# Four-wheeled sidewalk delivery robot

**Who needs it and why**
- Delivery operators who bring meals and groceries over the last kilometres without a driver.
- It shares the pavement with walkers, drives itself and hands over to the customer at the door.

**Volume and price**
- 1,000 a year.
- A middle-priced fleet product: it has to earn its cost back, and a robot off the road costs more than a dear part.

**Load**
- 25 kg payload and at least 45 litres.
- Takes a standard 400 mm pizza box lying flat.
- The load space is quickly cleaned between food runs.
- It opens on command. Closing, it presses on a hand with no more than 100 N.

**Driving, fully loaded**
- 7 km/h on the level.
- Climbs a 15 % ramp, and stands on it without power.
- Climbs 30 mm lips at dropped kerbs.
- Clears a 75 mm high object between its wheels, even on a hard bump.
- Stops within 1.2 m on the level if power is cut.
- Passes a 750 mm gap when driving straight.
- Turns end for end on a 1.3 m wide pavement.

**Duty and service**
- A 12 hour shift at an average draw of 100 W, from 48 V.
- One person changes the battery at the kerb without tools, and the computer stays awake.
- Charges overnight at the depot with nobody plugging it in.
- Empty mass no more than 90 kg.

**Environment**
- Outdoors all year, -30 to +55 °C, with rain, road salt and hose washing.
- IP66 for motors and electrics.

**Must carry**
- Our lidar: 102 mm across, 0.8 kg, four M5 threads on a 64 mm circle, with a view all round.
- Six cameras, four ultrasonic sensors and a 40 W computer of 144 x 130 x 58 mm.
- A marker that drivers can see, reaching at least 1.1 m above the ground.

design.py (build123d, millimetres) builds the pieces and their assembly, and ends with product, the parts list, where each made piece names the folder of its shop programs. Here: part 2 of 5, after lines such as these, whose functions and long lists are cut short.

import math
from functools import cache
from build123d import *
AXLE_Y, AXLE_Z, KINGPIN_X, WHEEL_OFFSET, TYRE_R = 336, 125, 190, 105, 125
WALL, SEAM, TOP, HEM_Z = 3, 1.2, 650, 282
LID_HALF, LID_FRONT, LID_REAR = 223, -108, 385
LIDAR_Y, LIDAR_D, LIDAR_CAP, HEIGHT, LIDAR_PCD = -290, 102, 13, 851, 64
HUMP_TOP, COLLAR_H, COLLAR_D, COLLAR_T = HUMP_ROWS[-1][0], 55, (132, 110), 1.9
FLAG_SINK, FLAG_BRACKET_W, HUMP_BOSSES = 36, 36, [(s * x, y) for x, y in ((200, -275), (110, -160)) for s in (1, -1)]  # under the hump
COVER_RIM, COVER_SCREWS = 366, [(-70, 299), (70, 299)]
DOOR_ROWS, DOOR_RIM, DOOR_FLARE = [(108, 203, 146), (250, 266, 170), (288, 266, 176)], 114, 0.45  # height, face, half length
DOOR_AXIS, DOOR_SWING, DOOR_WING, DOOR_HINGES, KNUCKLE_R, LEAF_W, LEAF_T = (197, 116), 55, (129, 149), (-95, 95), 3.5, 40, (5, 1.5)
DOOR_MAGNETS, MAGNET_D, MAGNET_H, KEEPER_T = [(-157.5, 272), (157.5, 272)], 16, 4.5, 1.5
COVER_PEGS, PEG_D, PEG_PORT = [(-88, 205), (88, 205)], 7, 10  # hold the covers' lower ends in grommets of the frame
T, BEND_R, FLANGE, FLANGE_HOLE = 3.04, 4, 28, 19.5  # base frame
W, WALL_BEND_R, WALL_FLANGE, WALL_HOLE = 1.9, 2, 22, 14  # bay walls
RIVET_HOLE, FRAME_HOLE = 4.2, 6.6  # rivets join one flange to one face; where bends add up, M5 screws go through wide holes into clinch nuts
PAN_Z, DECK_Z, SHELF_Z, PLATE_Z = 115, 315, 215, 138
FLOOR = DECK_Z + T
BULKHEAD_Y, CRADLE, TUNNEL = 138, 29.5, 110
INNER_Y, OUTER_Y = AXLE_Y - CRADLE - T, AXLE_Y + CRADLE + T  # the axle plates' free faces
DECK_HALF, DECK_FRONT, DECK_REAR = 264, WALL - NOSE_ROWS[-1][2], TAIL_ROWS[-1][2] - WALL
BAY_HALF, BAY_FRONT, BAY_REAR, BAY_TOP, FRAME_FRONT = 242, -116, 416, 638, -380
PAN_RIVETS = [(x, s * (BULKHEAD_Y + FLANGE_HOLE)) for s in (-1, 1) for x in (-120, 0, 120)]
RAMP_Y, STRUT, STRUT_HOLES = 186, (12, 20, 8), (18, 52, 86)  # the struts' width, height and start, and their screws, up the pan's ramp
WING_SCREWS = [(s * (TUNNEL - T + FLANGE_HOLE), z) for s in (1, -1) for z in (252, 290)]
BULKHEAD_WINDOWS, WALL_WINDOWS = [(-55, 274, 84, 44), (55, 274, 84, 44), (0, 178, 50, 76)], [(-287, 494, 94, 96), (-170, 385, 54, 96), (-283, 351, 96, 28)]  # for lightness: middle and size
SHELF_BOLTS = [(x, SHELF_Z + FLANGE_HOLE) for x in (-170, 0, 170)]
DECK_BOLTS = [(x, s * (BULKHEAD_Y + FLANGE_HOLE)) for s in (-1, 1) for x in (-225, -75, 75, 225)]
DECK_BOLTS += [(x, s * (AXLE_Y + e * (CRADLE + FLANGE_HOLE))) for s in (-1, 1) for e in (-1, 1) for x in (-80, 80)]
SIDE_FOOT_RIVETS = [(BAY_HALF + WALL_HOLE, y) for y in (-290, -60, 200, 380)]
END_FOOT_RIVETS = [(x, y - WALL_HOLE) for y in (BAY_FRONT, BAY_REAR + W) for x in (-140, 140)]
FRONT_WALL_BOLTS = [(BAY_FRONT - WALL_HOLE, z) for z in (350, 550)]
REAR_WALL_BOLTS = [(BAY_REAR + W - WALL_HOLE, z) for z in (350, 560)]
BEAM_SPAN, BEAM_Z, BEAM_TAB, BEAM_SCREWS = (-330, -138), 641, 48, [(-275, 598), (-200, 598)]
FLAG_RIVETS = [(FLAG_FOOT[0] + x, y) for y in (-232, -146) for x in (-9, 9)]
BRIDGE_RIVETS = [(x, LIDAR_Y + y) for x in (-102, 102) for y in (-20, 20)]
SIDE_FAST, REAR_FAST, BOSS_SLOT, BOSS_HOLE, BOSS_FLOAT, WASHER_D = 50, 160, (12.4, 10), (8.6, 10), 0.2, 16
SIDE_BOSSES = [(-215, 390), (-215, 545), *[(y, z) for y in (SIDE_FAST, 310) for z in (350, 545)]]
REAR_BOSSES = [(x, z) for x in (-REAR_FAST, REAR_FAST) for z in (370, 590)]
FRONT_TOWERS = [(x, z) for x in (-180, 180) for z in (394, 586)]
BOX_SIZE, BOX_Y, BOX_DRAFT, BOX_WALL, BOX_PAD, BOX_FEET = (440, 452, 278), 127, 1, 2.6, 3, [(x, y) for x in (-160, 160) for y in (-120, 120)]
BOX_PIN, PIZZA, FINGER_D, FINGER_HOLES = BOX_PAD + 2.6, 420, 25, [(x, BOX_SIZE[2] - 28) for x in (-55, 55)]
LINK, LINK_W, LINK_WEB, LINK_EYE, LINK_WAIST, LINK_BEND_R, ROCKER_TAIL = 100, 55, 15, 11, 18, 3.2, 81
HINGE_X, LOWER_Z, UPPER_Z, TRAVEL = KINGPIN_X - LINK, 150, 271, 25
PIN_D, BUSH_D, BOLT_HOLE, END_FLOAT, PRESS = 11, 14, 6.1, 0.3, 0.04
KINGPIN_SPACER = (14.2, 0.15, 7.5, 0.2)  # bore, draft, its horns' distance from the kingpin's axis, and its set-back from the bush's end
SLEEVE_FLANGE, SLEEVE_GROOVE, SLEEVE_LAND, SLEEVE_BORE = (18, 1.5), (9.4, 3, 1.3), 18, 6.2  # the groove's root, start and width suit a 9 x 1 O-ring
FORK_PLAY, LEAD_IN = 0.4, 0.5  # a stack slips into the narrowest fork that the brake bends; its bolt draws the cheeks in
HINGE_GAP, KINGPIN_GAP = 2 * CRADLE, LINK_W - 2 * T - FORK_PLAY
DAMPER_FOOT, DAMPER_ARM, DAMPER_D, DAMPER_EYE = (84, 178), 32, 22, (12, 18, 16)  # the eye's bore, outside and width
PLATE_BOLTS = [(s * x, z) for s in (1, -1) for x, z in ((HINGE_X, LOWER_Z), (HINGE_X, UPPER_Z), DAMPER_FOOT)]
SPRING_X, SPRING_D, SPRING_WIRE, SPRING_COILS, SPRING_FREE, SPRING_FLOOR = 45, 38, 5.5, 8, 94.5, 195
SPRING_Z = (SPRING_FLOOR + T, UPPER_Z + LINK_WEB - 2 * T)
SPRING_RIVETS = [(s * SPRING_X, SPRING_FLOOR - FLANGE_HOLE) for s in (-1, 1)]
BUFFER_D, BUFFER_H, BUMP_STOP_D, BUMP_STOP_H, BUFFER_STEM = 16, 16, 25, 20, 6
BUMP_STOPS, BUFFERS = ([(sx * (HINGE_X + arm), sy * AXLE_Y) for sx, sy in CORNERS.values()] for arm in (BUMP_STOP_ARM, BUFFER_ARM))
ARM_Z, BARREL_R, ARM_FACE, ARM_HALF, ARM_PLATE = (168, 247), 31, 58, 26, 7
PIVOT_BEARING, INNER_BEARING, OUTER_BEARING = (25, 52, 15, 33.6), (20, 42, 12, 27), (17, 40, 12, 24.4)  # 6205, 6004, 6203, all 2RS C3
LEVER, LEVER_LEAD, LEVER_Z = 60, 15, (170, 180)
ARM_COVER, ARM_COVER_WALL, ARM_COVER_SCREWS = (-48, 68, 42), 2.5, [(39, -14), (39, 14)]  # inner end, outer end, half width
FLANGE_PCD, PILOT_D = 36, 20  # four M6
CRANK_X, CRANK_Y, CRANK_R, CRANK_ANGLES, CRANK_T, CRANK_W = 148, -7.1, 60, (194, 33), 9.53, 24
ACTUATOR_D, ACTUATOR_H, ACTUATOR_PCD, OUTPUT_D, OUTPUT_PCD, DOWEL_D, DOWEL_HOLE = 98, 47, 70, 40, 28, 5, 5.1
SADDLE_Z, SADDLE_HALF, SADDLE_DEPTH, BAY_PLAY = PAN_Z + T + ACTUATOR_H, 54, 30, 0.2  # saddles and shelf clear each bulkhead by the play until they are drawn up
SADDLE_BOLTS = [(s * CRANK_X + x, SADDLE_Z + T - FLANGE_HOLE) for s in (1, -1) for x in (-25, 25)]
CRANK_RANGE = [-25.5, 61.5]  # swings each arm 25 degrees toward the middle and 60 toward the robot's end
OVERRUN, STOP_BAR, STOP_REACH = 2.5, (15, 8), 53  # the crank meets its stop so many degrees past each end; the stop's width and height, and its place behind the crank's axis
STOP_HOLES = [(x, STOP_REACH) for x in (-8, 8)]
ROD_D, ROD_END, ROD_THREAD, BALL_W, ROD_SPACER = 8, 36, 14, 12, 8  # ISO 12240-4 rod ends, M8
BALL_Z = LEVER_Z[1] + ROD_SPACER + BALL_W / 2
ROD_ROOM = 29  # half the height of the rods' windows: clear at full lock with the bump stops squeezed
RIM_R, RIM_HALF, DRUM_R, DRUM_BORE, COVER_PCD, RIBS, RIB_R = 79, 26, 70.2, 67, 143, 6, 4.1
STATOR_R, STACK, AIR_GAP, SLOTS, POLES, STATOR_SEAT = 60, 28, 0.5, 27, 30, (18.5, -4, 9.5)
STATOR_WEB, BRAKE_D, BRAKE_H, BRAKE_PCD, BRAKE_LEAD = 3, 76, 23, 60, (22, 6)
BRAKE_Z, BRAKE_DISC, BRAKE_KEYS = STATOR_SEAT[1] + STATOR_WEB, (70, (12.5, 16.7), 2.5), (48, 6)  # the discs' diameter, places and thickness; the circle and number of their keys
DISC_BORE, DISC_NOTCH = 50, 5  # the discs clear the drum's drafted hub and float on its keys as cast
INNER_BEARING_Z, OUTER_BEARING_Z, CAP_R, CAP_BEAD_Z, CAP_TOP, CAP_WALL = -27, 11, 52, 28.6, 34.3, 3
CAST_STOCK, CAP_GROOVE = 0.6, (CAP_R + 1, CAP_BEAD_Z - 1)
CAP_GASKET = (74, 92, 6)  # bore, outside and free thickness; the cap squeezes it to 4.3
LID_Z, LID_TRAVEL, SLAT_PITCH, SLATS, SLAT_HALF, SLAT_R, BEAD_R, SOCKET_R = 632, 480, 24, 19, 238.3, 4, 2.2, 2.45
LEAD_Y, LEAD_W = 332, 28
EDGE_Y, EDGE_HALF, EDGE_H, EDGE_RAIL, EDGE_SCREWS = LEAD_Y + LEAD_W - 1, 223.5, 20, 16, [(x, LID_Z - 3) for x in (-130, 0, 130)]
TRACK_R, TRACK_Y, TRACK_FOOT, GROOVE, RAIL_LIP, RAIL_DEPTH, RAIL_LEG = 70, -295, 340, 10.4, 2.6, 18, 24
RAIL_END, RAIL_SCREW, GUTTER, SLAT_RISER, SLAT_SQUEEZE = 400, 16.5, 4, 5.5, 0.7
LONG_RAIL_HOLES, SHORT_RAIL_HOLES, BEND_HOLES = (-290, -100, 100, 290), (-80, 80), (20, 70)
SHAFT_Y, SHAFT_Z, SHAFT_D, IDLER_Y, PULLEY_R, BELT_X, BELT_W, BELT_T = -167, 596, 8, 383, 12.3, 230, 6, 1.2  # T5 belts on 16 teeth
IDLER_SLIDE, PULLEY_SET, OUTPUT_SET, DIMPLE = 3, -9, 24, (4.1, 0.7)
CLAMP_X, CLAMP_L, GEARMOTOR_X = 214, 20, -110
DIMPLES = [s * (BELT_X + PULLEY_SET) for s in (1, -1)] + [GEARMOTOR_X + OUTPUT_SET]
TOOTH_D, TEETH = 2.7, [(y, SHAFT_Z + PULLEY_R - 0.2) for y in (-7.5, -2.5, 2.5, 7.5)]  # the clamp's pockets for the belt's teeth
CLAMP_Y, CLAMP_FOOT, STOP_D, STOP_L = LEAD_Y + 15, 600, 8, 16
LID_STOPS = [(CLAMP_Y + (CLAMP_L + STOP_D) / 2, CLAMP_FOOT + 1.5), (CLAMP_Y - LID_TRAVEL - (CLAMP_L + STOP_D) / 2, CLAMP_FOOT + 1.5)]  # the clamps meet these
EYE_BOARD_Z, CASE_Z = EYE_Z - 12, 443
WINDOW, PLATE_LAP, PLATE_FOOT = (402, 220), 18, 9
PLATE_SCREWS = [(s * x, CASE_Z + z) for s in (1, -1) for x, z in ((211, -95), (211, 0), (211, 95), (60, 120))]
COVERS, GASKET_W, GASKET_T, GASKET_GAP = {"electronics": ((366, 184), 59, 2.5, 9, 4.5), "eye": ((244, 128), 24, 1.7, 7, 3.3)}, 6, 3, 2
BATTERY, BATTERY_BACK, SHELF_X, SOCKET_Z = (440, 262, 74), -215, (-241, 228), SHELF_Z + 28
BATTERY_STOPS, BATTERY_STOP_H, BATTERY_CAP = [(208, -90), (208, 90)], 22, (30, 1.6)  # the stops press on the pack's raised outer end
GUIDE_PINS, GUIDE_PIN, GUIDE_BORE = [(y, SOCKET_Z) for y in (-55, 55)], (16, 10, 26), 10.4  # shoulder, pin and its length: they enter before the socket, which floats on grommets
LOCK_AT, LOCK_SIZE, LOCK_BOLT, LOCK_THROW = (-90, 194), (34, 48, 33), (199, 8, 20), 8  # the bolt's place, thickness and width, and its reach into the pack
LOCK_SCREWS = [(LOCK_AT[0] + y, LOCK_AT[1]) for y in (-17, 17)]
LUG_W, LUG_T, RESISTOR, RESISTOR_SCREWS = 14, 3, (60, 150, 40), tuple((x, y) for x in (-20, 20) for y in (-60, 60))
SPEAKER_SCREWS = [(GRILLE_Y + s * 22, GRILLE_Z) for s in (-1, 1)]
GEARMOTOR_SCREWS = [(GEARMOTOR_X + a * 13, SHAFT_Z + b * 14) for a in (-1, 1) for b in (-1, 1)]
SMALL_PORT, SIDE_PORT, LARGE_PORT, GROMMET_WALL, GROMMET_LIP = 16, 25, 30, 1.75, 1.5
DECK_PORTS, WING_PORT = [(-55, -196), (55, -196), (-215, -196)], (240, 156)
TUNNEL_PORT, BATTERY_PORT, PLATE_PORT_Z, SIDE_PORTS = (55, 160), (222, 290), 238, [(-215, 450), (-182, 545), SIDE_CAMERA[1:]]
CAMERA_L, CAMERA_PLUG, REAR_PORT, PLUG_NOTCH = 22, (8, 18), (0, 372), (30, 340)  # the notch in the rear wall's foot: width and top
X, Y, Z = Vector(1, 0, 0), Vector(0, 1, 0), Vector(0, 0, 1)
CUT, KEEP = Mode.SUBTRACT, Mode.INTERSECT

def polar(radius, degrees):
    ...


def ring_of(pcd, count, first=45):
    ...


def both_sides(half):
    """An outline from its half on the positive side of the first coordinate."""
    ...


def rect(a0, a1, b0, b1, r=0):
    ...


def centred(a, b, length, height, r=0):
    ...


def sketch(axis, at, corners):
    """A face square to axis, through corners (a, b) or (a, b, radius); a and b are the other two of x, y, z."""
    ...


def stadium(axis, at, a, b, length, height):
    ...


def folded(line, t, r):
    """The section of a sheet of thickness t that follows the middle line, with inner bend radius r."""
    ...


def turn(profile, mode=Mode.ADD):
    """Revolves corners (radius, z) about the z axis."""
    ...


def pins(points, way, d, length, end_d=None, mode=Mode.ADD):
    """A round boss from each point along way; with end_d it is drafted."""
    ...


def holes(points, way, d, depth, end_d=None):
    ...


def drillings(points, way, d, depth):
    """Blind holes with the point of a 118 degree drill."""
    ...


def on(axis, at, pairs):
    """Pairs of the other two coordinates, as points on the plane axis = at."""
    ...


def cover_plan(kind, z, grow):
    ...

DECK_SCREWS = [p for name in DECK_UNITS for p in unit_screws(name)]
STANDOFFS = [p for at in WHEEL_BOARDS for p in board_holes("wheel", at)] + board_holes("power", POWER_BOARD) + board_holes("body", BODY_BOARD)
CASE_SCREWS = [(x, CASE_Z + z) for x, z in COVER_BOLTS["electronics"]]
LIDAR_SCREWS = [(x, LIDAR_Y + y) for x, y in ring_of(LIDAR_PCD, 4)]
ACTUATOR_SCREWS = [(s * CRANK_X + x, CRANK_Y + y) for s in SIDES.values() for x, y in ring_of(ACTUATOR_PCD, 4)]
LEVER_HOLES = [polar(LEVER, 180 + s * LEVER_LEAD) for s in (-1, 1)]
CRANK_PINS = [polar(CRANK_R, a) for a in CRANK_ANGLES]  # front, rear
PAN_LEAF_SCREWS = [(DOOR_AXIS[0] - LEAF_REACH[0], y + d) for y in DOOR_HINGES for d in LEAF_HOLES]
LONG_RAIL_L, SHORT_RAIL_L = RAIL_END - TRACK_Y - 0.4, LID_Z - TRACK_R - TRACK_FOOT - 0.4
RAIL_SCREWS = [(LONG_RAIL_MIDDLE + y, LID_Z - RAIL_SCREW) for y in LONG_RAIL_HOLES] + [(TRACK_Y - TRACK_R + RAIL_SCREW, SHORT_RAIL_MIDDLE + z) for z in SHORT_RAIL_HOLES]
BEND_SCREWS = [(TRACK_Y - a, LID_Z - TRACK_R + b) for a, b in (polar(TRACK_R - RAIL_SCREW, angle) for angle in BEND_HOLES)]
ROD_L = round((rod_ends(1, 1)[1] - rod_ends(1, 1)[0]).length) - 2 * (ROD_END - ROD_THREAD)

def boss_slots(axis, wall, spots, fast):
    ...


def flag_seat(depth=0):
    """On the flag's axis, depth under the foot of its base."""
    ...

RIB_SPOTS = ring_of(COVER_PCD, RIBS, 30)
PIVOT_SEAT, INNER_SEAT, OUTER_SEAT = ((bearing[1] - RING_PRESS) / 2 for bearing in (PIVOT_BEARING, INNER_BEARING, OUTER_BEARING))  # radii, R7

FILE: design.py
def drum_profile(stock=0):
    """The magnet drum's section; stock is left where it is turned."""
    seat, z = OUTER_SEAT, OUTER_BEARING_Z
    outside = [(DRUM_R, -RIM_HALF - stock), (DRUM_R + 0.8, RIM_HALF), (RIM_R, RIM_HALF), (RIM_R - 0.2, 28.5), (77, 30), (72, 30), (70, 28.5, 1), (57, 31.5)]
    web = [(54, 23, 2), (57, 25.9, 2), (65, 25, 1)]
    if stock:
        return outside + [(CAP_R - stock, 31.5), (CAP_R - stock - 0.4, 27, 0.6), (seat - stock, 27), (seat - stock - 0.8, z + stock), (17.5, z + stock), (17.8, 8), (23.5, 8), (24.5, 23, 1.5), *web, (DRUM_BORE - stock, -RIM_HALF - stock)]
    root, low = CAP_GROOVE
    groove = [(CAP_R + 0.5, 31.5), (CAP_R, 30.8), (CAP_R, low + 2), (root, low + 2), (root, low), (CAP_R, low), (CAP_R, 27)]
    return outside + groove + [(seat + 0.5, 27), (seat, 26.5), (seat, z), (17.5, z), (17.8, 8), (23.5, 8), (24.5, 23, 1.5), *web, (65.3, STACK / 2), (DRUM_BORE, STACK / 2), (DRUM_BORE, 1 - RIM_HALF), (DRUM_BORE + 0.5, -RIM_HALF)]


@cache
def make_motor_drum(stock=0):
    with BuildPart() as drum:
        pins(on("z", -RIM_HALF - stock, RIB_SPOTS), Z, 2 * RIB_R - 0.8, 2 * RIM_HALF + stock, 2 * RIB_R + 0.2)
        holes([(0, 0, -30)], Z, 2 * DRUM_R - 1, 60)
        turn(drum_profile(stock))
        pins(on("z", 8, ring_of(*BRAKE_KEYS)), Z, 4, 16, 4.8)  # keys that turn the brake's discs
        if not stock:
            holes(on("z", -RIM_HALF, RIB_SPOTS), Z, 4, 10)
            holes(on("z", -RIM_HALF, RIB_SPOTS), Z, 3.3, 13)
    return drum.part


O_RING = (130.8, 2, -21.7)  # groove's root, cord, middle


def motor_cover_profile(stock=0):
    seat, shoulder, spigot = INNER_SEAT, INNER_BEARING_Z + INNER_BEARING[2], DRUM_BORE - 0.02
    inside = [(62.5, -18.5), (62, -25, 1), (25.5, -25, 1), (24.8, -12), (18.7, -12)]
    outside = [(24.8, -34), (25.5, -29, 1), (RIM_R - 0.3, -29), (RIM_R, -RIM_HALF + stock)]
    if stock:
        return inside + [(18.4, shoulder - stock), (seat - stock - 0.8, shoulder - stock), (seat - stock, -34)] + outside + [(spigot + stock + 0.4, stock - RIM_HALF), (spigot + stock, -18.5)]
    root, _, z = O_RING
    groove = [(spigot, z - 1.325), (root / 2, z - 1.325), (root / 2, z + 1.325), (spigot, z + 1.325)]
    return inside + [(18.4, shoulder), (seat, shoulder), (seat, -33.3), (seat + 0.4, -34)] + outside + [(spigot, -RIM_HALF)] + groove + [(spigot, -19.2), (spigot - 0.5, -18.5)]


@cache
def make_motor_cover(stock=0):
    with BuildPart() as cover:
        turn(motor_cover_profile(stock))
        if not stock:
            holes(on("z", -30, RIB_SPOTS), Z, 4.5, 5)
    return cover.part


@cache
def make_hub_cap():
    skirt = CAP_R - 0.1
    with BuildPart() as cap:
        turn([(0, CAP_TOP), (CAP_R - 6, CAP_TOP), (CAP_R - 2, CAP_TOP - 0.8), (skirt - 0.1, 32), (skirt, 29.55), (skirt + 0.5, 29.3), (skirt + 0.5, CAP_BEAD_Z), (skirt - 0.4, 27),
              (CAP_R - 2, 27), (CAP_R - 2.3, 30.3), (CAP_R - 4, CAP_TOP - CAP_WALL), (0, CAP_TOP - CAP_WALL)])
    return cap.part


@cache
def make_cap_gasket():
    bore, d, thickness = CAP_GASKET
    with BuildPart() as gasket:
        turn(rect(bore / 2, d / 2, 0, thickness))
    return gasket.part


AXLE_FOOT = ARM_FACE - WHEEL_OFFSET
AXLE_THREAD = (OUTER_BEARING_Z + OUTER_BEARING[2], 30)  # M17 x 1
CABLE_BORE, CABLE_DEPTH, CABLE_EXIT, EXIT_WAY = 8, 38, -19.8, (X + Z).normalized()  # the sleeved cores leave by a slanted hole with broken edges
AXLE = [(0, AXLE_FOOT - 5), (9.4, AXLE_FOOT - 5), (PILOT_D / 2 - 0.015, AXLE_FOOT - 4.4), (PILOT_D / 2 - 0.015, AXLE_FOOT), (24.5, AXLE_FOOT), (25, AXLE_FOOT + 0.5),
        (25, AXLE_FOOT + 8.5), (24.5, AXLE_FOOT + 9), (12.5, AXLE_FOOT + 9), (12.5, INNER_BEARING_Z - 1), (12, INNER_BEARING_Z), (10.005, INNER_BEARING_Z), (10.005, STATOR_SEAT[1] - 0.5), (9.7, STATOR_SEAT[1]),
        (STATOR_SEAT[0] / 2 + 0.02, STATOR_SEAT[1]), (STATOR_SEAT[0] / 2 + 0.02, STATOR_SEAT[2]), (8.5, STATOR_SEAT[2]), (8.5, AXLE_THREAD[1] - 0.8), (7.7, AXLE_THREAD[1]), (0, AXLE_THREAD[1])]


@cache
def make_wheel_axle():
    with BuildPart() as axle:
        turn(AXLE)
        holes([(0, 0, AXLE_FOOT - 5)], Z, CABLE_BORE, CABLE_DEPTH)
        holes([(0, 0, CABLE_EXIT)], EXIT_WAY, CABLE_BORE - 1, 18)
        holes(on("z", AXLE_FOOT, ring_of(FLANGE_PCD, 4)), Z, 6, 9)
    return axle.part


@cache
def make_stator():
    """Bought wound: 27 teeth on a webbed hub that takes the brake, with the Hall sensors' board."""
    (d, z0, z1), yoke = STATOR_SEAT, BRAKE_D / 2 + 0.5
    with BuildPart() as stator:
        turn([(d / 2, z0), (yoke, z0), (yoke, -STACK / 2), (yoke + 4, -STACK / 2), (yoke + 4, STACK / 2), (yoke, STACK / 2), (yoke, BRAKE_Z), (15, BRAKE_Z), (15, z1 - 1), (d / 2, z1 - 1)])
        holes(on("z", z0, [*ring_of(BRAKE_PCD, 3, 60), BRAKE_LEAD]), Z, 4.5, STATOR_WEB)
        with BuildPart(mode=Mode.PRIVATE) as tooth:
            extrude(sketch("z", -STACK / 2, [(yoke + 2.5, -2.5), (57, -2.5), (57, -5.6), (STATOR_R - 0.3, -5.8), (STATOR_R, 0), (STATOR_R - 0.3, 5.8), (57, 5.6), (57, 2.5), (yoke + 2.5, 2.5)]), STACK)
            extrude(sketch("x", yoke + 4.5, centred(0, 0, 9.4, STACK + 11, 4)), 13.5)
        with PolarLocations(0, SLOTS):
            add(tooth.part)
        extrude(sketch("z", -STACK / 2 - 1.6, rect(28, yoke + 2.5, -12, 12, 2)), 1.6)
    return stator.part


@cache
def make_wheel_brake():
    """Bought: springs press the armature on two discs until the coil draws it back. It is centred on the stator's hub."""
    (d, places, t), top = BRAKE_DISC, BRAKE_Z + BRAKE_H
    with BuildPart() as brake:
        turn([(15.03, BRAKE_Z), (BRAKE_D / 2, BRAKE_Z), (BRAKE_D / 2, top), (27, top), (27, 7.2), (15.03, 7.2)])
        for z in places:
            turn(rect(26, d / 2 + 0.5, z - 0.1, z + t + 0.1), CUT)
        holes(on("z", BRAKE_Z, ring_of(BRAKE_PCD, 3, 60)), Z, 4, 7)
    return brake.part


@cache
def make_brake_disc():
    d, _, t = BRAKE_DISC
    with BuildPart() as disc:
        turn(rect(DISC_BORE / 2, d / 2, 0, t))
        holes(on("z", 0, ring_of(*BRAKE_KEYS)), Z, DISC_NOTCH, t)
    return disc.part


@cache
def make_magnet_ring():
    with BuildPart() as ring:
        turn(rect(63.5, DRUM_BORE - 0.03, -STACK / 2, STACK / 2))  # bonded into the drum
        with PolarLocations(STATOR_R + AIR_GAP + 1.6, POLES):
            Box(3.2, 11.6, STACK)
    return ring.part


# ---- Swing arm and suspension
def arm_bore(stock):
    seat, width, (z0, z1) = PIVOT_SEAT, PIVOT_BEARING[2], ARM_Z
    mouth = [(seat - stock, -stock), (seat - stock - 0.5, width - stock), (24, width - stock)] if stock else [(seat + 0.5, 0), (seat, 0.5), (seat, width), (24, width)]
    return [(0, z0 - 2), (mouth[0][0], z0 - 2), *[(r, z0 + z) for r, z in mouth], (23.3, (z0 + z1) / 2), *[(r, z1 - z) for r, z in mouth[::-1]], (mouth[0][0], z1 + 2), (0, z1 + 2)]


@cache
def make_swing_arm(stock=0):
    """Die-cast with the parting in its middle plane; stock is left where it is milled. Under its cover."""
    (z0, z1), inner, extra = ARM_Z, ARM_FACE - ARM_PLATE, 1
    with BuildPart() as arm:
        back = [(12, z1 + extra), (46, z1 + extra), (ARM_FACE + extra, z1 - 11), (ARM_FACE + extra, AXLE_Z - 30), (inner - 0.3, AXLE_Z - 30), (inner - 0.3, z0 + 1, 1.5), (12, z0 + 1)]
        extrude(sketch("y", 0, back), ARM_HALF, both=True, taper=1.5)
        extrude(sketch("x", 0, both_sides([(ARM_HALF + 0.5, AXLE_Z - 26.5, 25), (ARM_HALF + 0.5, z1 + 5)])), 70, mode=KEEP)
        pocket = [(5, z1 - 5), (44, z1 - 5, 3), (inner + 2.5, z1 - 14, 3), (inner + 2.5, z0 + 6, 1.5), (5, z0 + 6)]
        for side in (1, -1):
            extrude(sketch("y", side * 2, pocket), ARM_HALF, dir=Y * side, taper=-1.6, mode=CUT)
        extrude(sketch("y", 0, [(inner + 1, AXLE_Z + 12), (inner + 1, z0 + 3), (34, z0 + 3), (34, z0 - 15), (45, AXLE_Z + 12)]), 3, both=True, taper=2)
        pins([(0, 0, z0 - 0.6)], Z, 2 * BARREL_R, z1 - z0 + 1.2)
        with BuildPart(mode=Mode.PRIVATE) as lever:
            extrude(sketch("y", 0, rect(-80, -5, LEVER_Z[0] + 4, LEVER_Z[1] + extra)), 30, both=True, taper=1.5)
            extrude(sketch("z", 160, [(-5, -27), (-67.5, -25, 9), (-68, 0), (-67.5, 25, 9), (-5, 27)]), 40, mode=KEEP)
        add(lever.part)
        pins(on("z", LEVER_Z[0], LEVER_HOLES), Z, 15, 6, 16)
        holes(on("z", LEVER_Z[0], LEVER_HOLES), Z, 6, 8, 5)
        turn(arm_bore(stock), CUT)
        if not stock:
            extrude(sketch("z", z1, rect(-40, 70, -40, 40)), 5, mode=CUT)
            extrude(sketch("x", ARM_FACE, rect(-40, 40, 80, z1)), 5, mode=CUT)
            holes([(0, 0, z0)], -Z, 2 * BARREL_R + 1, 1)
            flange = [(y, AXLE_Z + z) for y, z in ring_of(FLANGE_PCD, 4)]
            holes([(ARM_FACE, 0, AXLE_Z)], -X, PILOT_D, 10)
            holes(on("x", ARM_FACE, flange), -X, 6.6, 10)
            holes(on("x", inner + 0.5, flange), -X, 11.1, 3)
            holes(on("z", LEVER_Z[1], LEVER_HOLES), Z, 15.9, 3)
            holes(on("z", LEVER_Z[1], LEVER_HOLES), -Z, 8, 12)
            holes(on("z", z1, ARM_COVER_SCREWS), -Z, 4, 8.5)
    return arm.part


KINGPIN_THREAD = (ARM_Z[0] - 9, ARM_Z[0])  # M25 x 1.5
KINGPIN = [(0, LOWER_Z - 10.5), (6, LOWER_Z - 10.5), (11, LOWER_Z - 7.5), (11, KINGPIN_THREAD[0] - 1.5), (12.5, KINGPIN_THREAD[0]), (12.5, ARM_Z[1]), (16, ARM_Z[1]),
           (16, ARM_Z[1] + 4), (15, ARM_Z[1] + 5), (11, ARM_Z[1] + 5), (11, UPPER_Z + 7.5), (6, UPPER_Z + 10.5), (0, UPPER_Z + 10.5)]
KINGPIN_NECK = KINGPIN[3:5]  # from the lower eye out to the thread


@cache
def make_kingpin():
    with BuildPart() as pin:
        turn(KINGPIN)
        holes([(0, 0, KINGPIN[0][1])], Z, 3.46, 2.9, 0.1)  # centre hole
        holes([(0, -12, z) for z in (LOWER_Z, UPPER_Z)], Y, BUSH_D, 24)
    return pin.part


SPACER_D, SPACER_L = (26, 30), ARM_Z[1] - ARM_Z[0] - 2 * PIVOT_BEARING[2]


@cache
def make_bearing_spacer():
    with BuildPart() as spacer:
        turn(rect(SPACER_D[0] / 2, SPACER_D[1] / 2, 0, SPACER_L))
    return spacer.part


def link(tail, bolts):
    """A channel along x from its hinge, web down, with an eye for the hinge's bush and for each of the bolts."""
    side, web, top = LINK_W / 2 - T / 2, T / 2 - LINK_WEB, LINK_WAIST - LINK_WEB
    start, end, cheek = -max(tail, LINK_EYE), LINK + LINK_EYE, DAMPER_ARM + 4 if tail else 8
    back = [(-14, LINK_EYE, 8), (-30, top, 8), (start, top, 3)] if tail else [(start, LINK_EYE, 9)]
    with BuildPart() as channel:
        extrude(sketch("x", start, folded([(-side, LINK_EYE + 1), (-side, web), (side, web), (side, LINK_EYE + 1)], T, LINK_BEND_R)), end - start)
        flank = [(start, -20), (end, -20), (end, LINK_EYE, 9), (LINK - 8, LINK_EYE, 8), (LINK - 22, top, 8), (cheek + 14, top, 8), (cheek, LINK_EYE, 8), *back]
        extrude(sketch("y", -LINK_W, flank), 2 * LINK_W, mode=KEEP)
        holes([(0, -LINK_W, 0)], Y, BUSH_D, 2 * LINK_W)
        holes([(x, -LINK_W, 0) for x in bolts], Y, BOLT_HOLE, 2 * LINK_W)
        holes([(SPRING_X - HINGE_X if tail else LINK / 2, 0, -20)], Z, RIVET_HOLE if tail else 8, 10)  # the spring seat's rivet, or a drain
    return channel.part


@cache
def make_lower_link():
    return link(0, [LINK])


@cache
def make_rocker():
    return link(ROCKER_TAIL, [DAMPER_ARM, LINK])

HINGE_BUSH_L, KINGPIN_BUSH_L = (gap - 2 * SLEEVE_FLANGE[1] - END_FLOAT for gap in (HINGE_GAP, KINGPIN_GAP))


def bush_profile(length):
    """A bush as turned; the reamer is passed through it again once it is pressed in."""
    bore, r, z = PIN_D / 2 + 0.015, (BUSH_D + PRESS) / 2, length / 2
    return [(bore, -z), (r - 0.4, -z), (r, 0.7 - z), (r, z - 0.7), (r - 0.4, z), (bore, z)]


@cache
def make_hinge_bush():
    with BuildPart() as bush:
        turn(bush_profile(HINGE_BUSH_L))
    return bush.part


@cache
def make_kingpin_bush():
    with BuildPart() as bush:
        turn(bush_profile(KINGPIN_BUSH_L))
    return bush.part


@cache
def make_kingpin_spacer():
    """One sits on each end of a bush, saddled on the kingpin, and passes a fore-and-aft blow on to the sleeve's flange"""
    (bore, draft, horns, set_back), r = KINGPIN_SPACER, SLEEVE_FLANGE[0] / 2
    end, neck = KINGPIN_BUSH_L / 2 - set_back, [(a, z - LOWER_Z) for a, z in KINGPIN_NECK]
    half = [*neck, (0, neck[-1][1])]
    with BuildPart() as spacer:
        turn([(bore / 2, horns), (r - draft, horns), (r, end), (bore / 2 + draft, end)])
        revolve(sketch("z", 0, [*[(a, -b) for a, b in half[::-1]], *half]), Axis.Y, mode=CUT)
    return spacer.part


def sleeve_profile(gap, grooved=True):
    """Two sleeves meet in each bush, and the bolt clamps them between the cheeks. Their flanges take the thrust; their waists hold the grease, behind the O-rings."""
    (flange, t), (root, z, width), r, end = SLEEVE_FLANGE, SLEEVE_GROOVE, PIN_D / 2 - 0.015, gap / 2
    groove = [(r, z), (root / 2, z), (root / 2, z + width), (r, z + width)] * grooved
    return [(SLEEVE_BORE / 2, 0), (flange / 2 - LEAD_IN, 0), (flange / 2, LEAD_IN), (flange / 2, t), (r, t), *groove, (r, SLEEVE_LAND), (r - 0.4, SLEEVE_LAND + 1), (r - 0.4, end), (SLEEVE_BORE / 2, end)]


@cache
def make_hinge_sleeve():
    with BuildPart() as sleeve:
        turn(sleeve_profile(HINGE_GAP))
    return sleeve.part


@cache
def make_kingpin_sleeve():
    with BuildPart() as sleeve:
        turn(sleeve_profile(KINGPIN_GAP))
    return sleeve.part


@cache
def make_suspension_spring():
    with BuildPart() as spring:
        turn(rect(SPRING_D / 2 - SPRING_WIRE, SPRING_D / 2, 0, SPRING_Z[1] - SPRING_Z[0]))
    return spring.part


@cache
def make_spring_seat():
    spigot = SPRING_D / 2 - SPRING_WIRE - 0.4
    with BuildPart() as seat:
        turn([(RIVET_HOLE / 2, 0), (20, 0), (19.9, T), (spigot, T), (spigot - 1, 11), (spigot - 3, 11), (spigot - 3.2, T), (RIVET_HOLE / 2, T)])
    return seat.part


# ---- Steering
@cache
def make_steering_crank():
    with BuildPart() as crank:
        with BuildSketch():
            with BuildLine():
                CenterArc((0, 0), 22, 0, 360)
            make_face()
            for angle in CRANK_ANGLES:
                with Locations(polar(CRANK_R / 2, angle)):
                    SlotCenterToCenter(CRANK_R, CRANK_W, rotation=angle)
        extrude(amount=CRANK_T)
        holes(on("z", 0, CRANK_PINS), Z, 8, CRANK_T)
        holes(on("z", 0, ring_of(OUTPUT_PCD, 4)), Z, 5.5, CRANK_T)
        holes([(0, 0, 0)], Z, 12, CRANK_T)  # on the output's pilot
        holes(on("z", 0, ring_of(OUTPUT_PCD, 2, 0)), Z, DOWEL_HOLE, CRANK_T)  # on its dowels, which carry what torque the screws' grip doesn't
    return crank.part


STOP_ANGLES = [angle - end + s * OVERRUN for angle, end, s in zip(CRANK_ANGLES, CRANK_RANGE[::-1], (-1, 1))]  # where the crank's front and rear arm meet the stop
STOP_FACES = [Plane(way * (CRANK_W / 2), z_dir=way) for way in (Vector(polar(1, angle + s * 90)) for angle, s in zip(STOP_ANGLES, (-1, 1)))]


@cache
def make_steering_stop():
    """A bar on the saddle between the crank's arms, which meet its mitred ends when the wheels are pushed round without power. It is turned over with the crank for the right side"""
    width, height = STOP_BAR
    with BuildPart() as stop:
        extrude(sketch("z", 0, centred(0, STOP_REACH, 2 * CRANK_R, width)), height)
        for face in STOP_FACES:
            split(bisect_by=face)
        holes(on("z", 0, STOP_HOLES), Z, 5, height)
    return stop.part


@cache
def make_steering_rod():
    with BuildPart() as rod:
        pins([(0, 0, 0)], Z, ROD_D, ROD_L)
        chamfer(rod.edges().filter_by(GeomType.CIRCLE), 0.8)
    return rod.part


@cache
def make_steering_saddle():
    """A channel from bulkhead to bulkhead that holds an actuator's upper face, so that the rods' pull doesn't bend the pan. Unscrewed, both slide out of the side."""
    x, y, z, foot, zone = SADDLE_HALF - T / 2, BULKHEAD_Y - BAY_PLAY - T / 2, SADDLE_Z + T / 2, SADDLE_Z + T - SADDLE_DEPTH, T + BEND_R
    screws = [(a, CRANK_Y + b, SADDLE_Z + T) for a, b in ring_of(ACTUATOR_PCD, 4)]
    with BuildPart() as saddle:
        extrude(sketch("y", zone + 4 - BULKHEAD_Y, folded([(-x, foot), (-x, z), (x, z), (x, foot)], T, BEND_R)), 2 * (BULKHEAD_Y - zone - 4))
        extrude(sketch("x", -40, folded([(-y, foot), (-y, z), (y, z), (y, foot)], T, BEND_R)), 80)
        holes([(0, CRANK_Y, SADDLE_Z)], Z, OUTPUT_D + 3, T)
        holes(on("z", SADDLE_Z, [(0, -84), (0, 84)]), Z, 60, T)
        holes([(a, CRANK_Y + b, SADDLE_Z) for a, b in STOP_HOLES], Z, 5.5, T)
        holes(screws, -Z, 4.5, T)
        holes(screws, -Z, 9, 2.25, 4.5)
        holes([(a - CRANK_X, -150, b) for a, b in SADDLE_BOLTS[:2]], Y, 6.4, 300)
    return saddle.part


# ---- Base frame
RAMP_ANGLE = 10.5
RAMP = Location((0, RAMP_Y, PAN_Z + T / 2), (RAMP_ANGLE, 0, 0)) * Pos(0, 0, T / 2)  # on the rear ramp's upper face, with y up its slope
STRUT_SCREWS = [(s * HINGE_X, y) for s in (1, -1) for y in STRUT_HOLES]
STRUT_SEAT, STRUT_WAY = (RAMP.inverse() * Pos(0, INNER_Y, LOWER_Z)).position, Vector(0, *polar(1, 180 - RAMP_ANGLE))  # where the hinge's screw enters a strut, and its way
STRUT_THREAD = (17, 21)  # tapped and drilled


@cache
def make_belly_pan():
    z, end = PAN_Z + T / 2, INNER_Y - 2
    top = z + (end - RAMP_Y) * math.tan(math.radians(RAMP_ANGLE))
    with BuildPart() as pan:
        extrude(sketch("x", -200, folded([(-end, top), (-RAMP_Y, z), (RAMP_Y, z), (end, top)], T, BEND_R)), 400)
        half = [(TUNNEL - 6, -320), (TUNNEL - 6, -176), (116, -176), (198, -139), (198, 139), (116, 176), (TUNNEL - 6, 176), (TUNNEL - 6, 320)]
        extrude(sketch("z", 100, both_sides(half)), 80, mode=KEEP)
        extrude([sketch("z", PAN_Z, centred(s * DOOR_AXIS[0], y, 16, LEAF_W + 3, 2)).face() for s in (1, -1) for y in DOOR_HINGES], T, mode=CUT)  # for the hinges' knuckles
        for ramp in (RAMP, Rotation(0, 0, 180) * RAMP):
            holes([(ramp * Pos(x, y, 0)).position for x, y in STRUT_SCREWS], -ramp.z_axis.direction, 7, T)
        holes(on("z", PAN_Z, both_sides(PAN_LEAF_SCREWS)), Z, 5, T)
        holes(on("z", PAN_Z, PAN_RIVETS), Z, RIVET_HOLE, T)
        holes(on("z", PAN_Z, ACTUATOR_SCREWS), Z, 5.5, T)
        holes(on("z", PAN_Z, RESISTOR_SCREWS), Z, 4.5, T)
        holes(on("z", PAN_Z, [(0, -90), (0, 90)]), Z, 12, T)  # drains
    return pan.part


@cache
def make_cradle_strut():
    """A bar on the pan's ramp. The lower link's hinge screw goes into its mitred end, so that the wheel's push and pull reach the pan in its plane."""
    width, height, start = STRUT
    with BuildPart() as strut:
        extrude(sketch("y", start, rect(-width / 2, width / 2, 0, height)), STRUT_SEAT.Y)
        split(bisect_by=Plane(STRUT_SEAT, z_dir=STRUT_WAY))
        holes([(0, y, 0) for y in STRUT_HOLES], Z, 6, height)
        holes([STRUT_SEAT], STRUT_WAY, 6, STRUT_THREAD[0])
        drillings([STRUT_SEAT], STRUT_WAY, 5, STRUT_THREAD[1])
    return strut.part


DOOR_TAB_X = DOOR_ROWS[-1][1] - WALL - KEEPER_T - MAGNET_H


@cache
def make_bulkhead():
    """One wall of the battery's bay, with windows for the steering rods; its flanges look toward +y."""
    y, z0, z1, zone = BULKHEAD_Y + T / 2, PAN_Z + T, DECK_Z, T + BEND_R
    tip, side = BULKHEAD_Y + FLANGE, DOOR_TAB_X - zone
    with BuildPart() as wall:
        half = [(135, z0 + zone), (200, z0 + zone + 3), (side, 252), (side, z1 - zone)]
        extrude(sketch("y", BULKHEAD_Y, both_sides(half)), T)
        extrude(sketch("x", -135, folded([(y, z0 + zone + 1), (y, z0 + T / 2), (tip, z0 + T / 2)], T, BEND_R)), 270)
        extrude(sketch("x", -side, folded([(y, z1 - zone - 1), (y, z1 - T / 2), (tip, z1 - T / 2)], T, BEND_R)), 2 * side)
        for s in (1, -1):
            extrude(sketch("z", 260, folded([(s * (side - 1), y), (s * (DOOR_TAB_X - T / 2), y), (s * (DOOR_TAB_X - T / 2), tip + 1)], T, BEND_R)), 24)
            extrude(sketch("y", BULKHEAD_Y, centred(s * 140, BALL_Z, 100, 2 * ROD_ROOM - 6, 8)), T, mode=CUT)
        holes(on("y", BULKHEAD_Y, both_sides([TUNNEL_PORT])), Y, LARGE_PORT, T)
        holes(on("y", BULKHEAD_Y, both_sides([BATTERY_PORT])), Y, SMALL_PORT, T)
        extrude([sketch("y", BULKHEAD_Y, centred(*window, 10)).face() for window in BULKHEAD_WINDOWS], T, mode=CUT)
        holes(on("y", BULKHEAD_Y, SHELF_BOLTS), Y, 6.4, T)
        holes(on("y", BULKHEAD_Y, SADDLE_BOLTS + WING_SCREWS), Y, FRAME_HOLE, T)
        holes([(x, b, z0) for x, b in PAN_RIVETS if b > 0], Z, RIVET_HOLE, T)
        holes([(x, b, z1) for x, b in DECK_BOLTS if 0 < b < tip], -Z, 6.4, T)
        holes([(-300, *DOOR_MAGNETS[1])], X, 5.4, 600)
    return wall.part


SOCKET_SCREWS = [(y, SOCKET_Z) for y in (-22, 22)]


def bolt_outline(along, across):
    """The lock's bolt from above, with play along the pack and across it."""
    x, thickness, width = LOCK_BOLT
    return centred(x + thickness / 2, LOCK_AT[0], thickness + 2 * along, width + 2 * across)


@cache
def make_battery_shelf():
    y, z, zone, (back, front) = BULKHEAD_Y - BAY_PLAY - T / 2, SHELF_Z + T / 2, T + BEND_R, SHELF_X
    with BuildPart() as shelf:
        extrude(sketch("x", back + zone, folded([(-y, SHELF_Z + FLANGE), (-y, z), (y, z), (y, SHELF_Z + FLANGE)], T, BEND_R)), front - back - 2 * zone)
        extrude(sketch("y", -70, folded([(back + T / 2, SHELF_Z + 44), (back + T / 2, z), (0, z)], T, BEND_R)), 140)
        extrude(sketch("y", LOCK_AT[0] - 26, folded([(0, z), (front - T / 2, z), (front - T / 2, LOCK_AT[1] - 15)], T, BEND_R)), 52)
        holes(on("y", -150, SHELF_BOLTS), Y, FRAME_HOLE, 300)
        for x, spots, d in ((back, SOCKET_SCREWS, PEG_PORT), (back, GUIDE_PINS, 5.5), (front - T, LOCK_SCREWS, 4.5), (front - T, [LOCK_AT], 16)):
            holes(on("x", x, spots), X, d, T)
        extrude(sketch("z", SHELF_Z, bolt_outline(0.4, 1)), T, mode=CUT)
        holes(on("z", SHELF_Z, [(0, 0), *[(x, b) for x in (-141, -47, 47, 141) for b in (-80, 80)]]), Z, 80, T)
        for spots, d in (([(0, 0)], 44), (CRANK_PINS, 20)):  # for the screws of the cranks and rod ends
            holes(on("z", SHELF_Z, both_sides([(CRANK_X + a, CRANK_Y + b) for a, b in spots])), Z, d, T)
    return shelf.part


def axle_plate(y, out):
    """An axle plate whose working face is at y; its top flange looks along out."""
    mid, zone = y + out * T / 2, T + BEND_R
    with BuildPart() as plate:
        extrude(sketch("y", min(y, y + out * T), both_sides([(TUNNEL - zone, PLATE_Z), (TUNNEL - zone, DECK_Z - zone - 3), (96, DECK_Z - zone)])), T)
        extrude(sketch("x", -96, folded([(mid, DECK_Z - zone - 1), (mid, DECK_Z - T / 2), (y + out * FLANGE, DECK_Z - T / 2)], T, BEND_R)), 192)
        holes(on("y", y, PLATE_BOLTS), Y * out, BOLT_HOLE, T)
        holes(on("y", y, SPRING_RIVETS), Y * out, RIVET_HOLE, T)
        holes([(0, y, PLATE_PORT_Z)], Y * out, 60, T)
        holes([(x, y + out * FLANGE_HOLE, DECK_Z) for x, _ in DECK_BOLTS[-2:]], -Z, 6.4, T)
    return plate.part


@cache
def make_outer_axle_plate():
    with BuildPart() as plate:
        add(axle_plate(AXLE_Y + CRADLE, 1))
        extrude(sketch("y", AXLE_Y + CRADLE, both_sides([(76, PLATE_Z - 2), (62, 158, 8)])), T, mode=CUT)
        holes(on("y", AXLE_Y + CRADLE, COVER_PEGS), Y, PEG_PORT, T)
    return plate.part


@cache
def make_inner_axle_plate():
    """Its two wings close the wheel wells and carry the cradle on the bulkhead."""
    y, x, tip, tab = INNER_Y + T / 2, TUNNEL - T / 2, 192, BULKHEAD_Y + 1.5 * T
    sill, head = BALL_Z + 5 - ROD_ROOM, BALL_Z + ROD_ROOM
    with BuildPart() as plate:
        add(axle_plate(AXLE_Y - CRADLE, -1))
        for s in (1, -1):
            extrude(sketch("z", PLATE_Z + 2, folded([(s * (x - 8), y), (s * x, y), (s * x, tab), (s * (TUNNEL - T + FLANGE), tab)], T, BEND_R)), 162)
        extrude(sketch("x", -150, [(BULKHEAD_Y, PLATE_Z), (tip, PLATE_Z), (tip, sill), (266, sill, 10), (266, head, 10), (BULKHEAD_Y, head)]), 300, mode=CUT)  # for the steering rods
        holes([(-120, *WING_PORT)], X, 16.3, 240)  # for the wheels' M16 connectors
        holes(on("y", BULKHEAD_Y + T, WING_SCREWS), Y, 6.4, T)
    return plate.part


@cache
def make_spring_bridge():
    y, z = CRADLE - T / 2, SPRING_FLOOR - T / 2
    with BuildPart() as bridge:
        extrude(sketch("x", -70, folded([(-y, SPRING_FLOOR - FLANGE), (-y, z), (y, z), (y, SPRING_FLOOR - FLANGE)], T, BEND_R)), 140)
        holes(on("y", -40, SPRING_RIVETS), Y, RIVET_HOLE, 80)
        holes([(x, 0, SPRING_FLOOR) for x, _ in SPRING_RIVETS], -Z, RIVET_HOLE, T)
    return bridge.part


@cache
def make_deck():
    z, zone, lip = DECK_Z + T / 2, T + BEND_R, COVER_SCREWS[0][1] - 9
    with BuildPart() as deck:
        extrude(sketch("z", DECK_Z, both_sides([(DECK_HALF, DECK_FRONT + zone, 70), (DECK_HALF, DECK_REAR - zone, 30)])), T)
        extrude(sketch("x", -100, folded([(DECK_FRONT + T / 2, lip), (DECK_FRONT + T / 2, z), (DECK_REAR - T / 2, z), (DECK_REAR - T / 2, lip)], T, BEND_R)), 200)
        holes(on("z", DECK_Z, END_FOOT_RIVETS + both_sides(SIDE_FOOT_RIVETS)), Z, RIVET_HOLE, T)
        holes(on("z", DECK_Z, DECK_BOLTS), Z, FRAME_HOLE, T)
        holes(on("z", DECK_Z, BUMP_STOPS + BUFFERS + BATTERY_STOPS), Z, BUFFER_STEM, T)
        holes(on("z", DECK_Z, DECK_SCREWS), Z, 5.4, T)
        holes(on("z", DECK_Z, DECK_PORTS), Z, LARGE_PORT, T)
        holes([(x, BOX_Y + y, DECK_Z) for x, y in [*BOX_FEET, (0, 0)]], Z, 13, T)
        holes(on("y", -450, COVER_SCREWS), Y, 5.4, 900)
    return deck.part


# ---- Upper frame
@cache
def make_left_wall():
    x, zone = BAY_HALF + W / 2, W + WALL_BEND_R
    front, rear = FRAME_FRONT + zone, BAY_REAR - WALL_BEND_R
    with BuildPart() as wall:
        extrude(sketch("x", BAY_HALF, [(front, FLOOR + zone), (rear, FLOOR + zone), (rear, BAY_TOP, 4), (-345, BAY_TOP), (front, 606)]), W)
        extrude(sketch("y", -330, folded([(x, FLOOR + zone + 1), (x, FLOOR + W / 2), (BAY_HALF + WALL_FLANGE, FLOOR + W / 2)], W, WALL_BEND_R)), 725)
        extrude(sketch("z", 370, folded([(x, front + 1), (x, FRAME_FRONT + W / 2), (168, FRAME_FRONT + W / 2)], W, WALL_BEND_R)), 232)
        holes(on("z", FLOOR, SIDE_FOOT_RIVETS), Z, RIVET_HOLE, W)
        holes(on("y", FRAME_FRONT, [p for p in FRONT_TOWERS if p[0] > 0]), Y, 6.4, W)
        for spots, d in ((FRONT_WALL_BOLTS, FRAME_HOLE), (BEAM_SCREWS + REAR_WALL_BOLTS, 6.4), (LID_STOPS + SPEAKER_SCREWS, 4.5), (RAIL_SCREWS + BEND_SCREWS, 2.7),
                         ([(SHAFT_Y, SHAFT_Z)], 10), (SIDE_PORTS, SIDE_PORT)):
            holes(on("x", BAY_HALF, spots), X, d, W)
        extrude(stadium("x", BAY_HALF, IDLER_Y, SHAFT_Z, 5.5 + 2 * IDLER_SLIDE, 5.5), W, mode=CUT)  # the belt is tensioned here
        boss_slots("x", BAY_HALF, SIDE_BOSSES, SIDE_FAST)
        extrude([sketch("x", BAY_HALF, centred(*window, 10)).face() for window in WALL_WINDOWS], W, mode=CUT)
    return wall.part


@cache
def make_right_wall():
    with BuildPart() as wall:
        add(make_left_wall())
        mirror(about=Plane.YZ, mode=Mode.REPLACE)
    return wall.part


def end_wall(y, half, outline):
    """A cross wall with its rear face at y; its foot and side flanges look forward."""
    mid, zone = y - W / 2, W + WALL_BEND_R
    with BuildPart() as wall:
        extrude(sketch("y", y - W, both_sides([(225, FLOOR + zone), (half - zone, FLOOR + 12), *outline])), W)
        extrude(sketch("x", -225, folded([(mid, FLOOR + zone + 1), (mid, FLOOR + W / 2), (y - WALL_FLANGE, FLOOR + W / 2)], W, WALL_BEND_R)), 450)
        for s in (1, -1):
            extrude(sketch("z", 335, folded([(s * (half - zone - 1), mid), (s * (half - W / 2), mid), (s * (half - W / 2), y - WALL_FLANGE)], W, WALL_BEND_R)), 238)
        holes(on("z", FLOOR, END_FOOT_RIVETS), Z, RIVET_HOLE, W)
    return wall.part


@cache
def make_front_wall():
    edge = BAY_HALF - W - WALL_BEND_R
    with BuildPart() as wall:
        add(end_wall(BAY_FRONT, BAY_HALF, [(edge, 577), (CLAMP_X - 8, 577, 3), (CLAMP_X - 8, 622)]))
        extrude(sketch("y", BAY_FRONT - W, centred(0, CASE_Z, *WINDOW, 16)), W, mode=CUT)
        holes(on("x", -260, FRONT_WALL_BOLTS), X, 6.4, 520)
        holes(on("y", BAY_FRONT, PLATE_SCREWS), -Y, 5.4, W)
        holes(on("y", BAY_FRONT, GEARMOTOR_SCREWS), -Y, 4.5, W)
    return wall.part


@cache
def make_board_plate():
    half, height = WINDOW[0] / 2 + PLATE_LAP, WINDOW[1] / 2
    with BuildPart() as plate:
        extrude(sketch("y", BAY_FRONT, rect(-half, half, CASE_Z - height - PLATE_FOOT, CASE_Z + height + PLATE_LAP, 6)), W)
        for spots, d in ((STANDOFFS, 4.2), (CASE_SCREWS, 5.4), (PLATE_SCREWS, 4.5)):
            holes(on("y", BAY_FRONT, spots), Y, d, W)
    return plate.part


@cache
def make_rear_wall():
    edge = BAY_HALF + W - WALL_BEND_R
    with BuildPart() as wall:
        add(end_wall(BAY_REAR + W, BAY_HALF + 2 * W, [(edge, BAY_TOP, 4)]))
        extrude(sketch("y", BAY_REAR + W, both_sides([(PLUG_NOTCH[0] / 2, DECK_Z), (PLUG_NOTCH[0] / 2, PLUG_NOTCH[1], 6)])), -WALL_FLANGE, mode=CUT)
        holes(on("x", -260, REAR_WALL_BOLTS), X, FRAME_HOLE, 520)
        holes(on("y", BAY_REAR, [REAR_PORT]), Y, SIDE_PORT, W)
        holes(on("y", BAY_REAR, EDGE_SCREWS), Y, 4.5, W)
        boss_slots("y", BAY_REAR, REAR_BOSSES, REAR_FAST)
    return wall.part


@cache
def make_lidar_beam():
    """A channel across the lid, from wall to wall; it carries lidar, hump, flag and antenna."""
    x, z, top, (front, rear), bend = BAY_HALF + 1.5 * W, BEAM_Z + W / 2, BEAM_Z + 22, BEAM_SPAN, WALL_BEND_R + W / 2
    flag = flag_seat(T + 4).position
    with BuildPart() as beam:
        extrude(sketch("x", -219, folded([(front - bend, top), (front - bend, z), (rear + bend, z), (rear + bend, top - 8)], W, WALL_BEND_R)), 438)
        extrude(sketch("y", front - 10, both_sides([(219, BEAM_Z), (219, BEAM_Z + 10), (185, top)])), rear - front + 20, mode=KEEP)
        for y, _ in BEAM_SCREWS:
            extrude(sketch("y", y - BEAM_TAB / 2, folded([(-x, 588), (-x, z), (x, z), (x, 588)], W, WALL_BEND_R)), BEAM_TAB)
        holes(on("x", -260, BEAM_SCREWS), X, FRAME_HOLE, 520)
        holes(on("z", BEAM_Z, BRIDGE_RIVETS + FLAG_RIVETS), Z, RIVET_HOLE, W)
        holes([(30, -195, BEAM_Z)], Z, 80, W)
        extrude([stadium("z", BEAM_Z, a, b, 7, 5).face() for a, b in HUMP_BOSSES], W, mode=CUT)
        holes(on("z", BEAM_Z, [*LIDAR_SCREWS, (flag.X, flag.Y)]), Z, 12, W)  # for the screws and their key
    return beam.part


@cache
def make_lidar_bridge():
    low, high = BEAM_Z + 1.5 * W, HUMP_TOP - WALL - W / 2
    half = [(45, high), (90, low), (112, low)]
    with BuildPart() as bridge:
        extrude(sketch("y", LIDAR_Y - 36, folded([(-a, b) for a, b in half[::-1]] + half, W, WALL_BEND_R)), 72)
        holes(on("z", BEAM_Z + W, BRIDGE_RIVETS), Z, RIVET_HOLE, W)
        holes(on("z", HUMP_TOP, LIDAR_SCREWS), -Z, 5.5, 8)
        holes([(0, LIDAR_Y, HUMP_TOP)], -Z, LARGE_PORT, 8)
    return bridge.part


# ---- Lid: sections across y and z, each about the hinge that pulls it
def socket_jaws(y):
    """The slot through which the next slat's neck leaves a socket at y."""
    return [(y, 0), *[(y + a, b) for a, b in (polar(6, 160), polar(6, 226))]]


def curtain_bar(length, y, features):
    with BuildPart() as bar:
        for corners in features:
            extrude(sketch("x", -length / 2, corners), length)
        pins([(-length / 2, y, 0)], X, 2 * SLAT_R, length)
        holes([(-length / 2, y, 0)], X, 2 * SOCKET_R, length)
        extrude(sketch("x", -length / 2, socket_jaws(y)), length, mode=CUT)
    return bar.part


@cache
def make_slat():
    neck = [(0, 0.65), (-SLAT_RISER, 0.65), (-SLAT_RISER, SLAT_R - 0.4), (-SLAT_RISER - 0.4, SLAT_R), (-13, SLAT_R), (-13.7, SLAT_R - 0.4), (-14.4, SLAT_R), (-SLAT_PITCH, SLAT_R),
            (-SLAT_PITCH, SLAT_R - 1.5), (-SLAT_RISER - 1.5, SLAT_R - 1.5), (-SLAT_RISER - 1.5, -0.65), (0, -0.65)]
    with BuildPart() as slat:
        add(curtain_bar(2 * SLAT_HALF, -SLAT_PITCH, [neck]))
        pins([(-SLAT_HALF, 0, 0)], X, 2 * BEAD_R, 2 * SLAT_HALF)
    return slat.part


# Bonded to a slat's riser, the seal wipes the next socket, which is round about the hinge; drawn free
SLAT_SEAL = [(-SLAT_RISER, 1.2), (-SLAT_RISER, SLAT_R - 0.4), (-2.6, SLAT_R - 0.4), *[polar(SLAT_R - SLAT_SQUEEZE, a) for a in (128, 138, 148)], (-4, 1.2)]


@cache
def make_slat_seal():
    with BuildPart() as seal:
        extrude(sketch("x", -SLAT_HALF, SLAT_SEAL), 2 * SLAT_HALF)
    return seal.part


CLAMP_SCREWS = [(s * CLAMP_X, CLAMP_Y + d) for s in (1, -1) for d in (-4.5, 4.5)]


@cache
def make_lead_bar():
    with BuildPart() as bar:
        add(curtain_bar(2 * SLAT_HALF, 0, [rect(0, LEAD_W - SLAT_R, -SLAT_R, SLAT_R)]))
        pins([(-SLAT_HALF, LEAD_W - SLAT_R, 0)], X, 2 * SLAT_R, 2 * SLAT_HALF)
        spots = [(x, y - LEAD_Y, SLAT_R) for x, y in CLAMP_SCREWS]
        holes(spots, -Z, 3.4, 2 * SLAT_R)
        holes(spots, -Z, 6.8, 1.7, 3.4)
    return bar.part


def rail_section():
    """Across the guide: from the wall inward, and from the groove's middle outward. The slats ride on the rim of a gutter, which drains beyond the cargo box."""
    g, lip, floor = GROOVE / 2, GROOVE / 2 + RAIL_LIP, -GROOVE / 2 - GUTTER
    gutter = [(WALL, floor - RAIL_LIP), (RAIL_DEPTH, floor - RAIL_LIP), (RAIL_DEPTH, -g), (RAIL_DEPTH - WALL, -g), (RAIL_DEPTH - WALL, floor), (WALL, floor)]
    return [(0, -RAIL_LEG), (WALL, -RAIL_LEG), *gutter, (WALL, g), (RAIL_DEPTH, g), (RAIL_DEPTH, lip), (0, lip)]

def rail(length, spots):
    with BuildPart() as guide:
        extrude(sketch("y", -length / 2, rail_section()), length)
        holes([(0, y, -RAIL_SCREW) for y in spots], X, 3.8, WALL)
    return guide.part


@cache
def make_long_guide():
    return rail(LONG_RAIL_L, LONG_RAIL_HOLES)


@cache
def make_short_guide():
    return rail(SHORT_RAIL_L, SHORT_RAIL_HOLES)


@cache
def make_guide_bend():
    g, lip, r = GROOVE / 2, GROOVE / 2 + RAIL_LIP, TRACK_R
    section = [(r - RAIL_LEG, 0), (r + lip, 0), (r + lip - 0.25, RAIL_DEPTH), (r + g + 0.25, RAIL_DEPTH), (r + g, WALL), (r - g, WALL), (r - g - 0.25, RAIL_DEPTH), (r - lip + 0.25, RAIL_DEPTH), (r - lip, WALL), (r - RAIL_LEG + 0.1, WALL)]
    with BuildPart() as bend:
        revolve(sketch("y", 0, section), Axis.Z, 90)
        for way in (X, Y):  # draft on the two ends
            extrude(sketch("y" if way == X else "x", 0, [(-1, -1), (-0.02, -1), (0.3, RAIL_DEPTH + 1), (-1, RAIL_DEPTH + 1)]), 2 * r, mode=CUT)
        holes(on("z", 0, [polar(r - RAIL_SCREW, a) for a in BEND_HOLES]), Z, 3.8, WALL)
    return bend.part


def clamp_section():
    """From the clamp's screws outward; the back of the belt's upper run lies in the slot, and the foot under it meets the stops."""
    top, belt, reach = LID_Z - SLAT_R, SHAFT_Z + PULLEY_R, BELT_X - CLAMP_X
    foot = [(reach - 6, belt - 3.5, 1), (reach - 6, CLAMP_FOOT, 1), (reach + 4, CLAMP_FOOT, 1)]
    return [(-5, top), (-5, belt - 3.5, 1), *foot, (reach + 4, belt), (reach - BELT_W / 2 - 0.3, belt), (reach - BELT_W / 2 - 0.3, belt + BELT_T), (reach + 4, belt + BELT_T),
            (reach + 4, belt + 5), (5, belt + 5, 1), (5, top)]


@cache
def make_belt_clamp():
    with BuildPart() as clamp:
        extrude(sketch("y", -CLAMP_L / 2, clamp_section()), CLAMP_L)
        spots = [(0, y - CLAMP_Y, LID_Z - SLAT_R) for _, y in CLAMP_SCREWS[:2]]
        holes(spots, -Z, 3, 10)
        holes(spots, -Z, 2.5, 13)
        drillings(on("x", BELT_X - CLAMP_X + 4, TEETH), -X, TOOTH_D, BELT_W + 1.3)
    return clamp.part


SHAFT_L = 2 * (BAY_HALF + 6)


@cache
def make_lid_shaft():
    with BuildPart() as shaft:
        pins([(0, 0, -SHAFT_L / 2)], Z, SHAFT_D, SHAFT_L)
        chamfer(shaft.edges().filter_by(GeomType.CIRCLE), 0.5)
        drillings([(SHAFT_D / 2, 0, z) for z in DIMPLES], -X, *DIMPLE)  # the set screws stand in these
    return shaft.part


RIM_SEAL_W = 16
RIM_SEAL, RIM_SEAL_L = rect(-RIM_SEAL_W / 2, RIM_SEAL_W / 2, 0, 9.5), LID_REAR - LID_FRONT  # drawn free: the shell's rim squeezes it to 7


@cache
def make_rim_seal():
    """The black strip between each guide and the rim of the lid's opening."""
    with BuildPart() as seal:
        extrude(sketch("x", -RIM_SEAL_L / 2, RIM_SEAL), RIM_SEAL_L)
    return seal.part


# ---- Cargo box
def box_body(depth):
    width, length, height = BOX_SIZE
    flare = math.tan(math.radians(BOX_DRAFT))
    plan = lambda z: sketch("z", z, centred(0, 0, width - 2 * (depth + flare * (height - z)), length - 2 * (depth + flare * (height - z)), 18 - depth))
    with BuildPart() as body:
        loft([plan(depth), plan(height + depth)])
        fillet(body.faces().sort_by(Axis.Z)[0].edges(), 6 - depth)
    return body.part


DIVIDER_T = 3


@cache
def make_cargo_box(drilled=True):
    with BuildPart() as box:
        add(box_body(0))
        add(box_body(BOX_WALL), mode=CUT)
        with BuildPart(mode=Mode.PRIVATE) as ribs:  # two pairs that hold the divider
            for a, b in ((1, 1), (1, -1), (-1, 1), (-1, -1)):
                rib = lambda z, y, near, far: sketch("z", z, [(a * near, b * y), (a * near, b * 230), (a * far, b * 230), (a * far, b * y)])
                loft([rib(1, PIZZA / 2 + 1, DIVIDER_T / 2 + 0.3, 5.2), rib(91, PIZZA / 2 + 3, DIVIDER_T / 2 + 1.3, 4.2)])
            add(box_body(1.3), mode=KEEP)
        add(ribs.part)
        pins(on("z", 0, BOX_FEET), -Z, 21, BOX_PAD, 20)
        holes(on("z", 0, BOX_FEET), -Z, 16.6, BOX_PAD, 17)
        pins(on("z", 0, BOX_FEET), -Z, 12, BOX_PIN, 11)
        holes(on("z", -BOX_PIN, BOX_FEET), Z, 7.8, BOX_PIN, 7.4)
        pins([(0, 0, 0)], -Z, 5, BOX_PIN, 4.8)  # the sprue's stub
        if drilled:
            holes(on("y", -BOX_SIZE[1], FINGER_HOLES), Y, FINGER_D, 2 * BOX_SIZE[1])
    return box.part


@cache
def make_divider():
    with BuildPart() as divider:
        extrude(sketch("z", 0, both_sides([(217.5, 0, 6), (222, 260, 12)])), DIVIDER_T)
        extrude(stadium("z", 0, 0, 228, 100, 26), DIVIDER_T, mode=CUT)
    return divider.part


# ---- Sealed covers over the boards, on their seats at z = 0
def cover_hollow(kind, grow):
    """A cover's drafted hollow, grown by grow."""
    with BuildPart() as body:
        extrude(cover_plan(kind, 0, grow), COVERS[kind][1] + grow, taper=1.5)
        fillet(body.faces().sort_by(Axis.Z)[-1].edges(), 2 + grow)
    return body.part
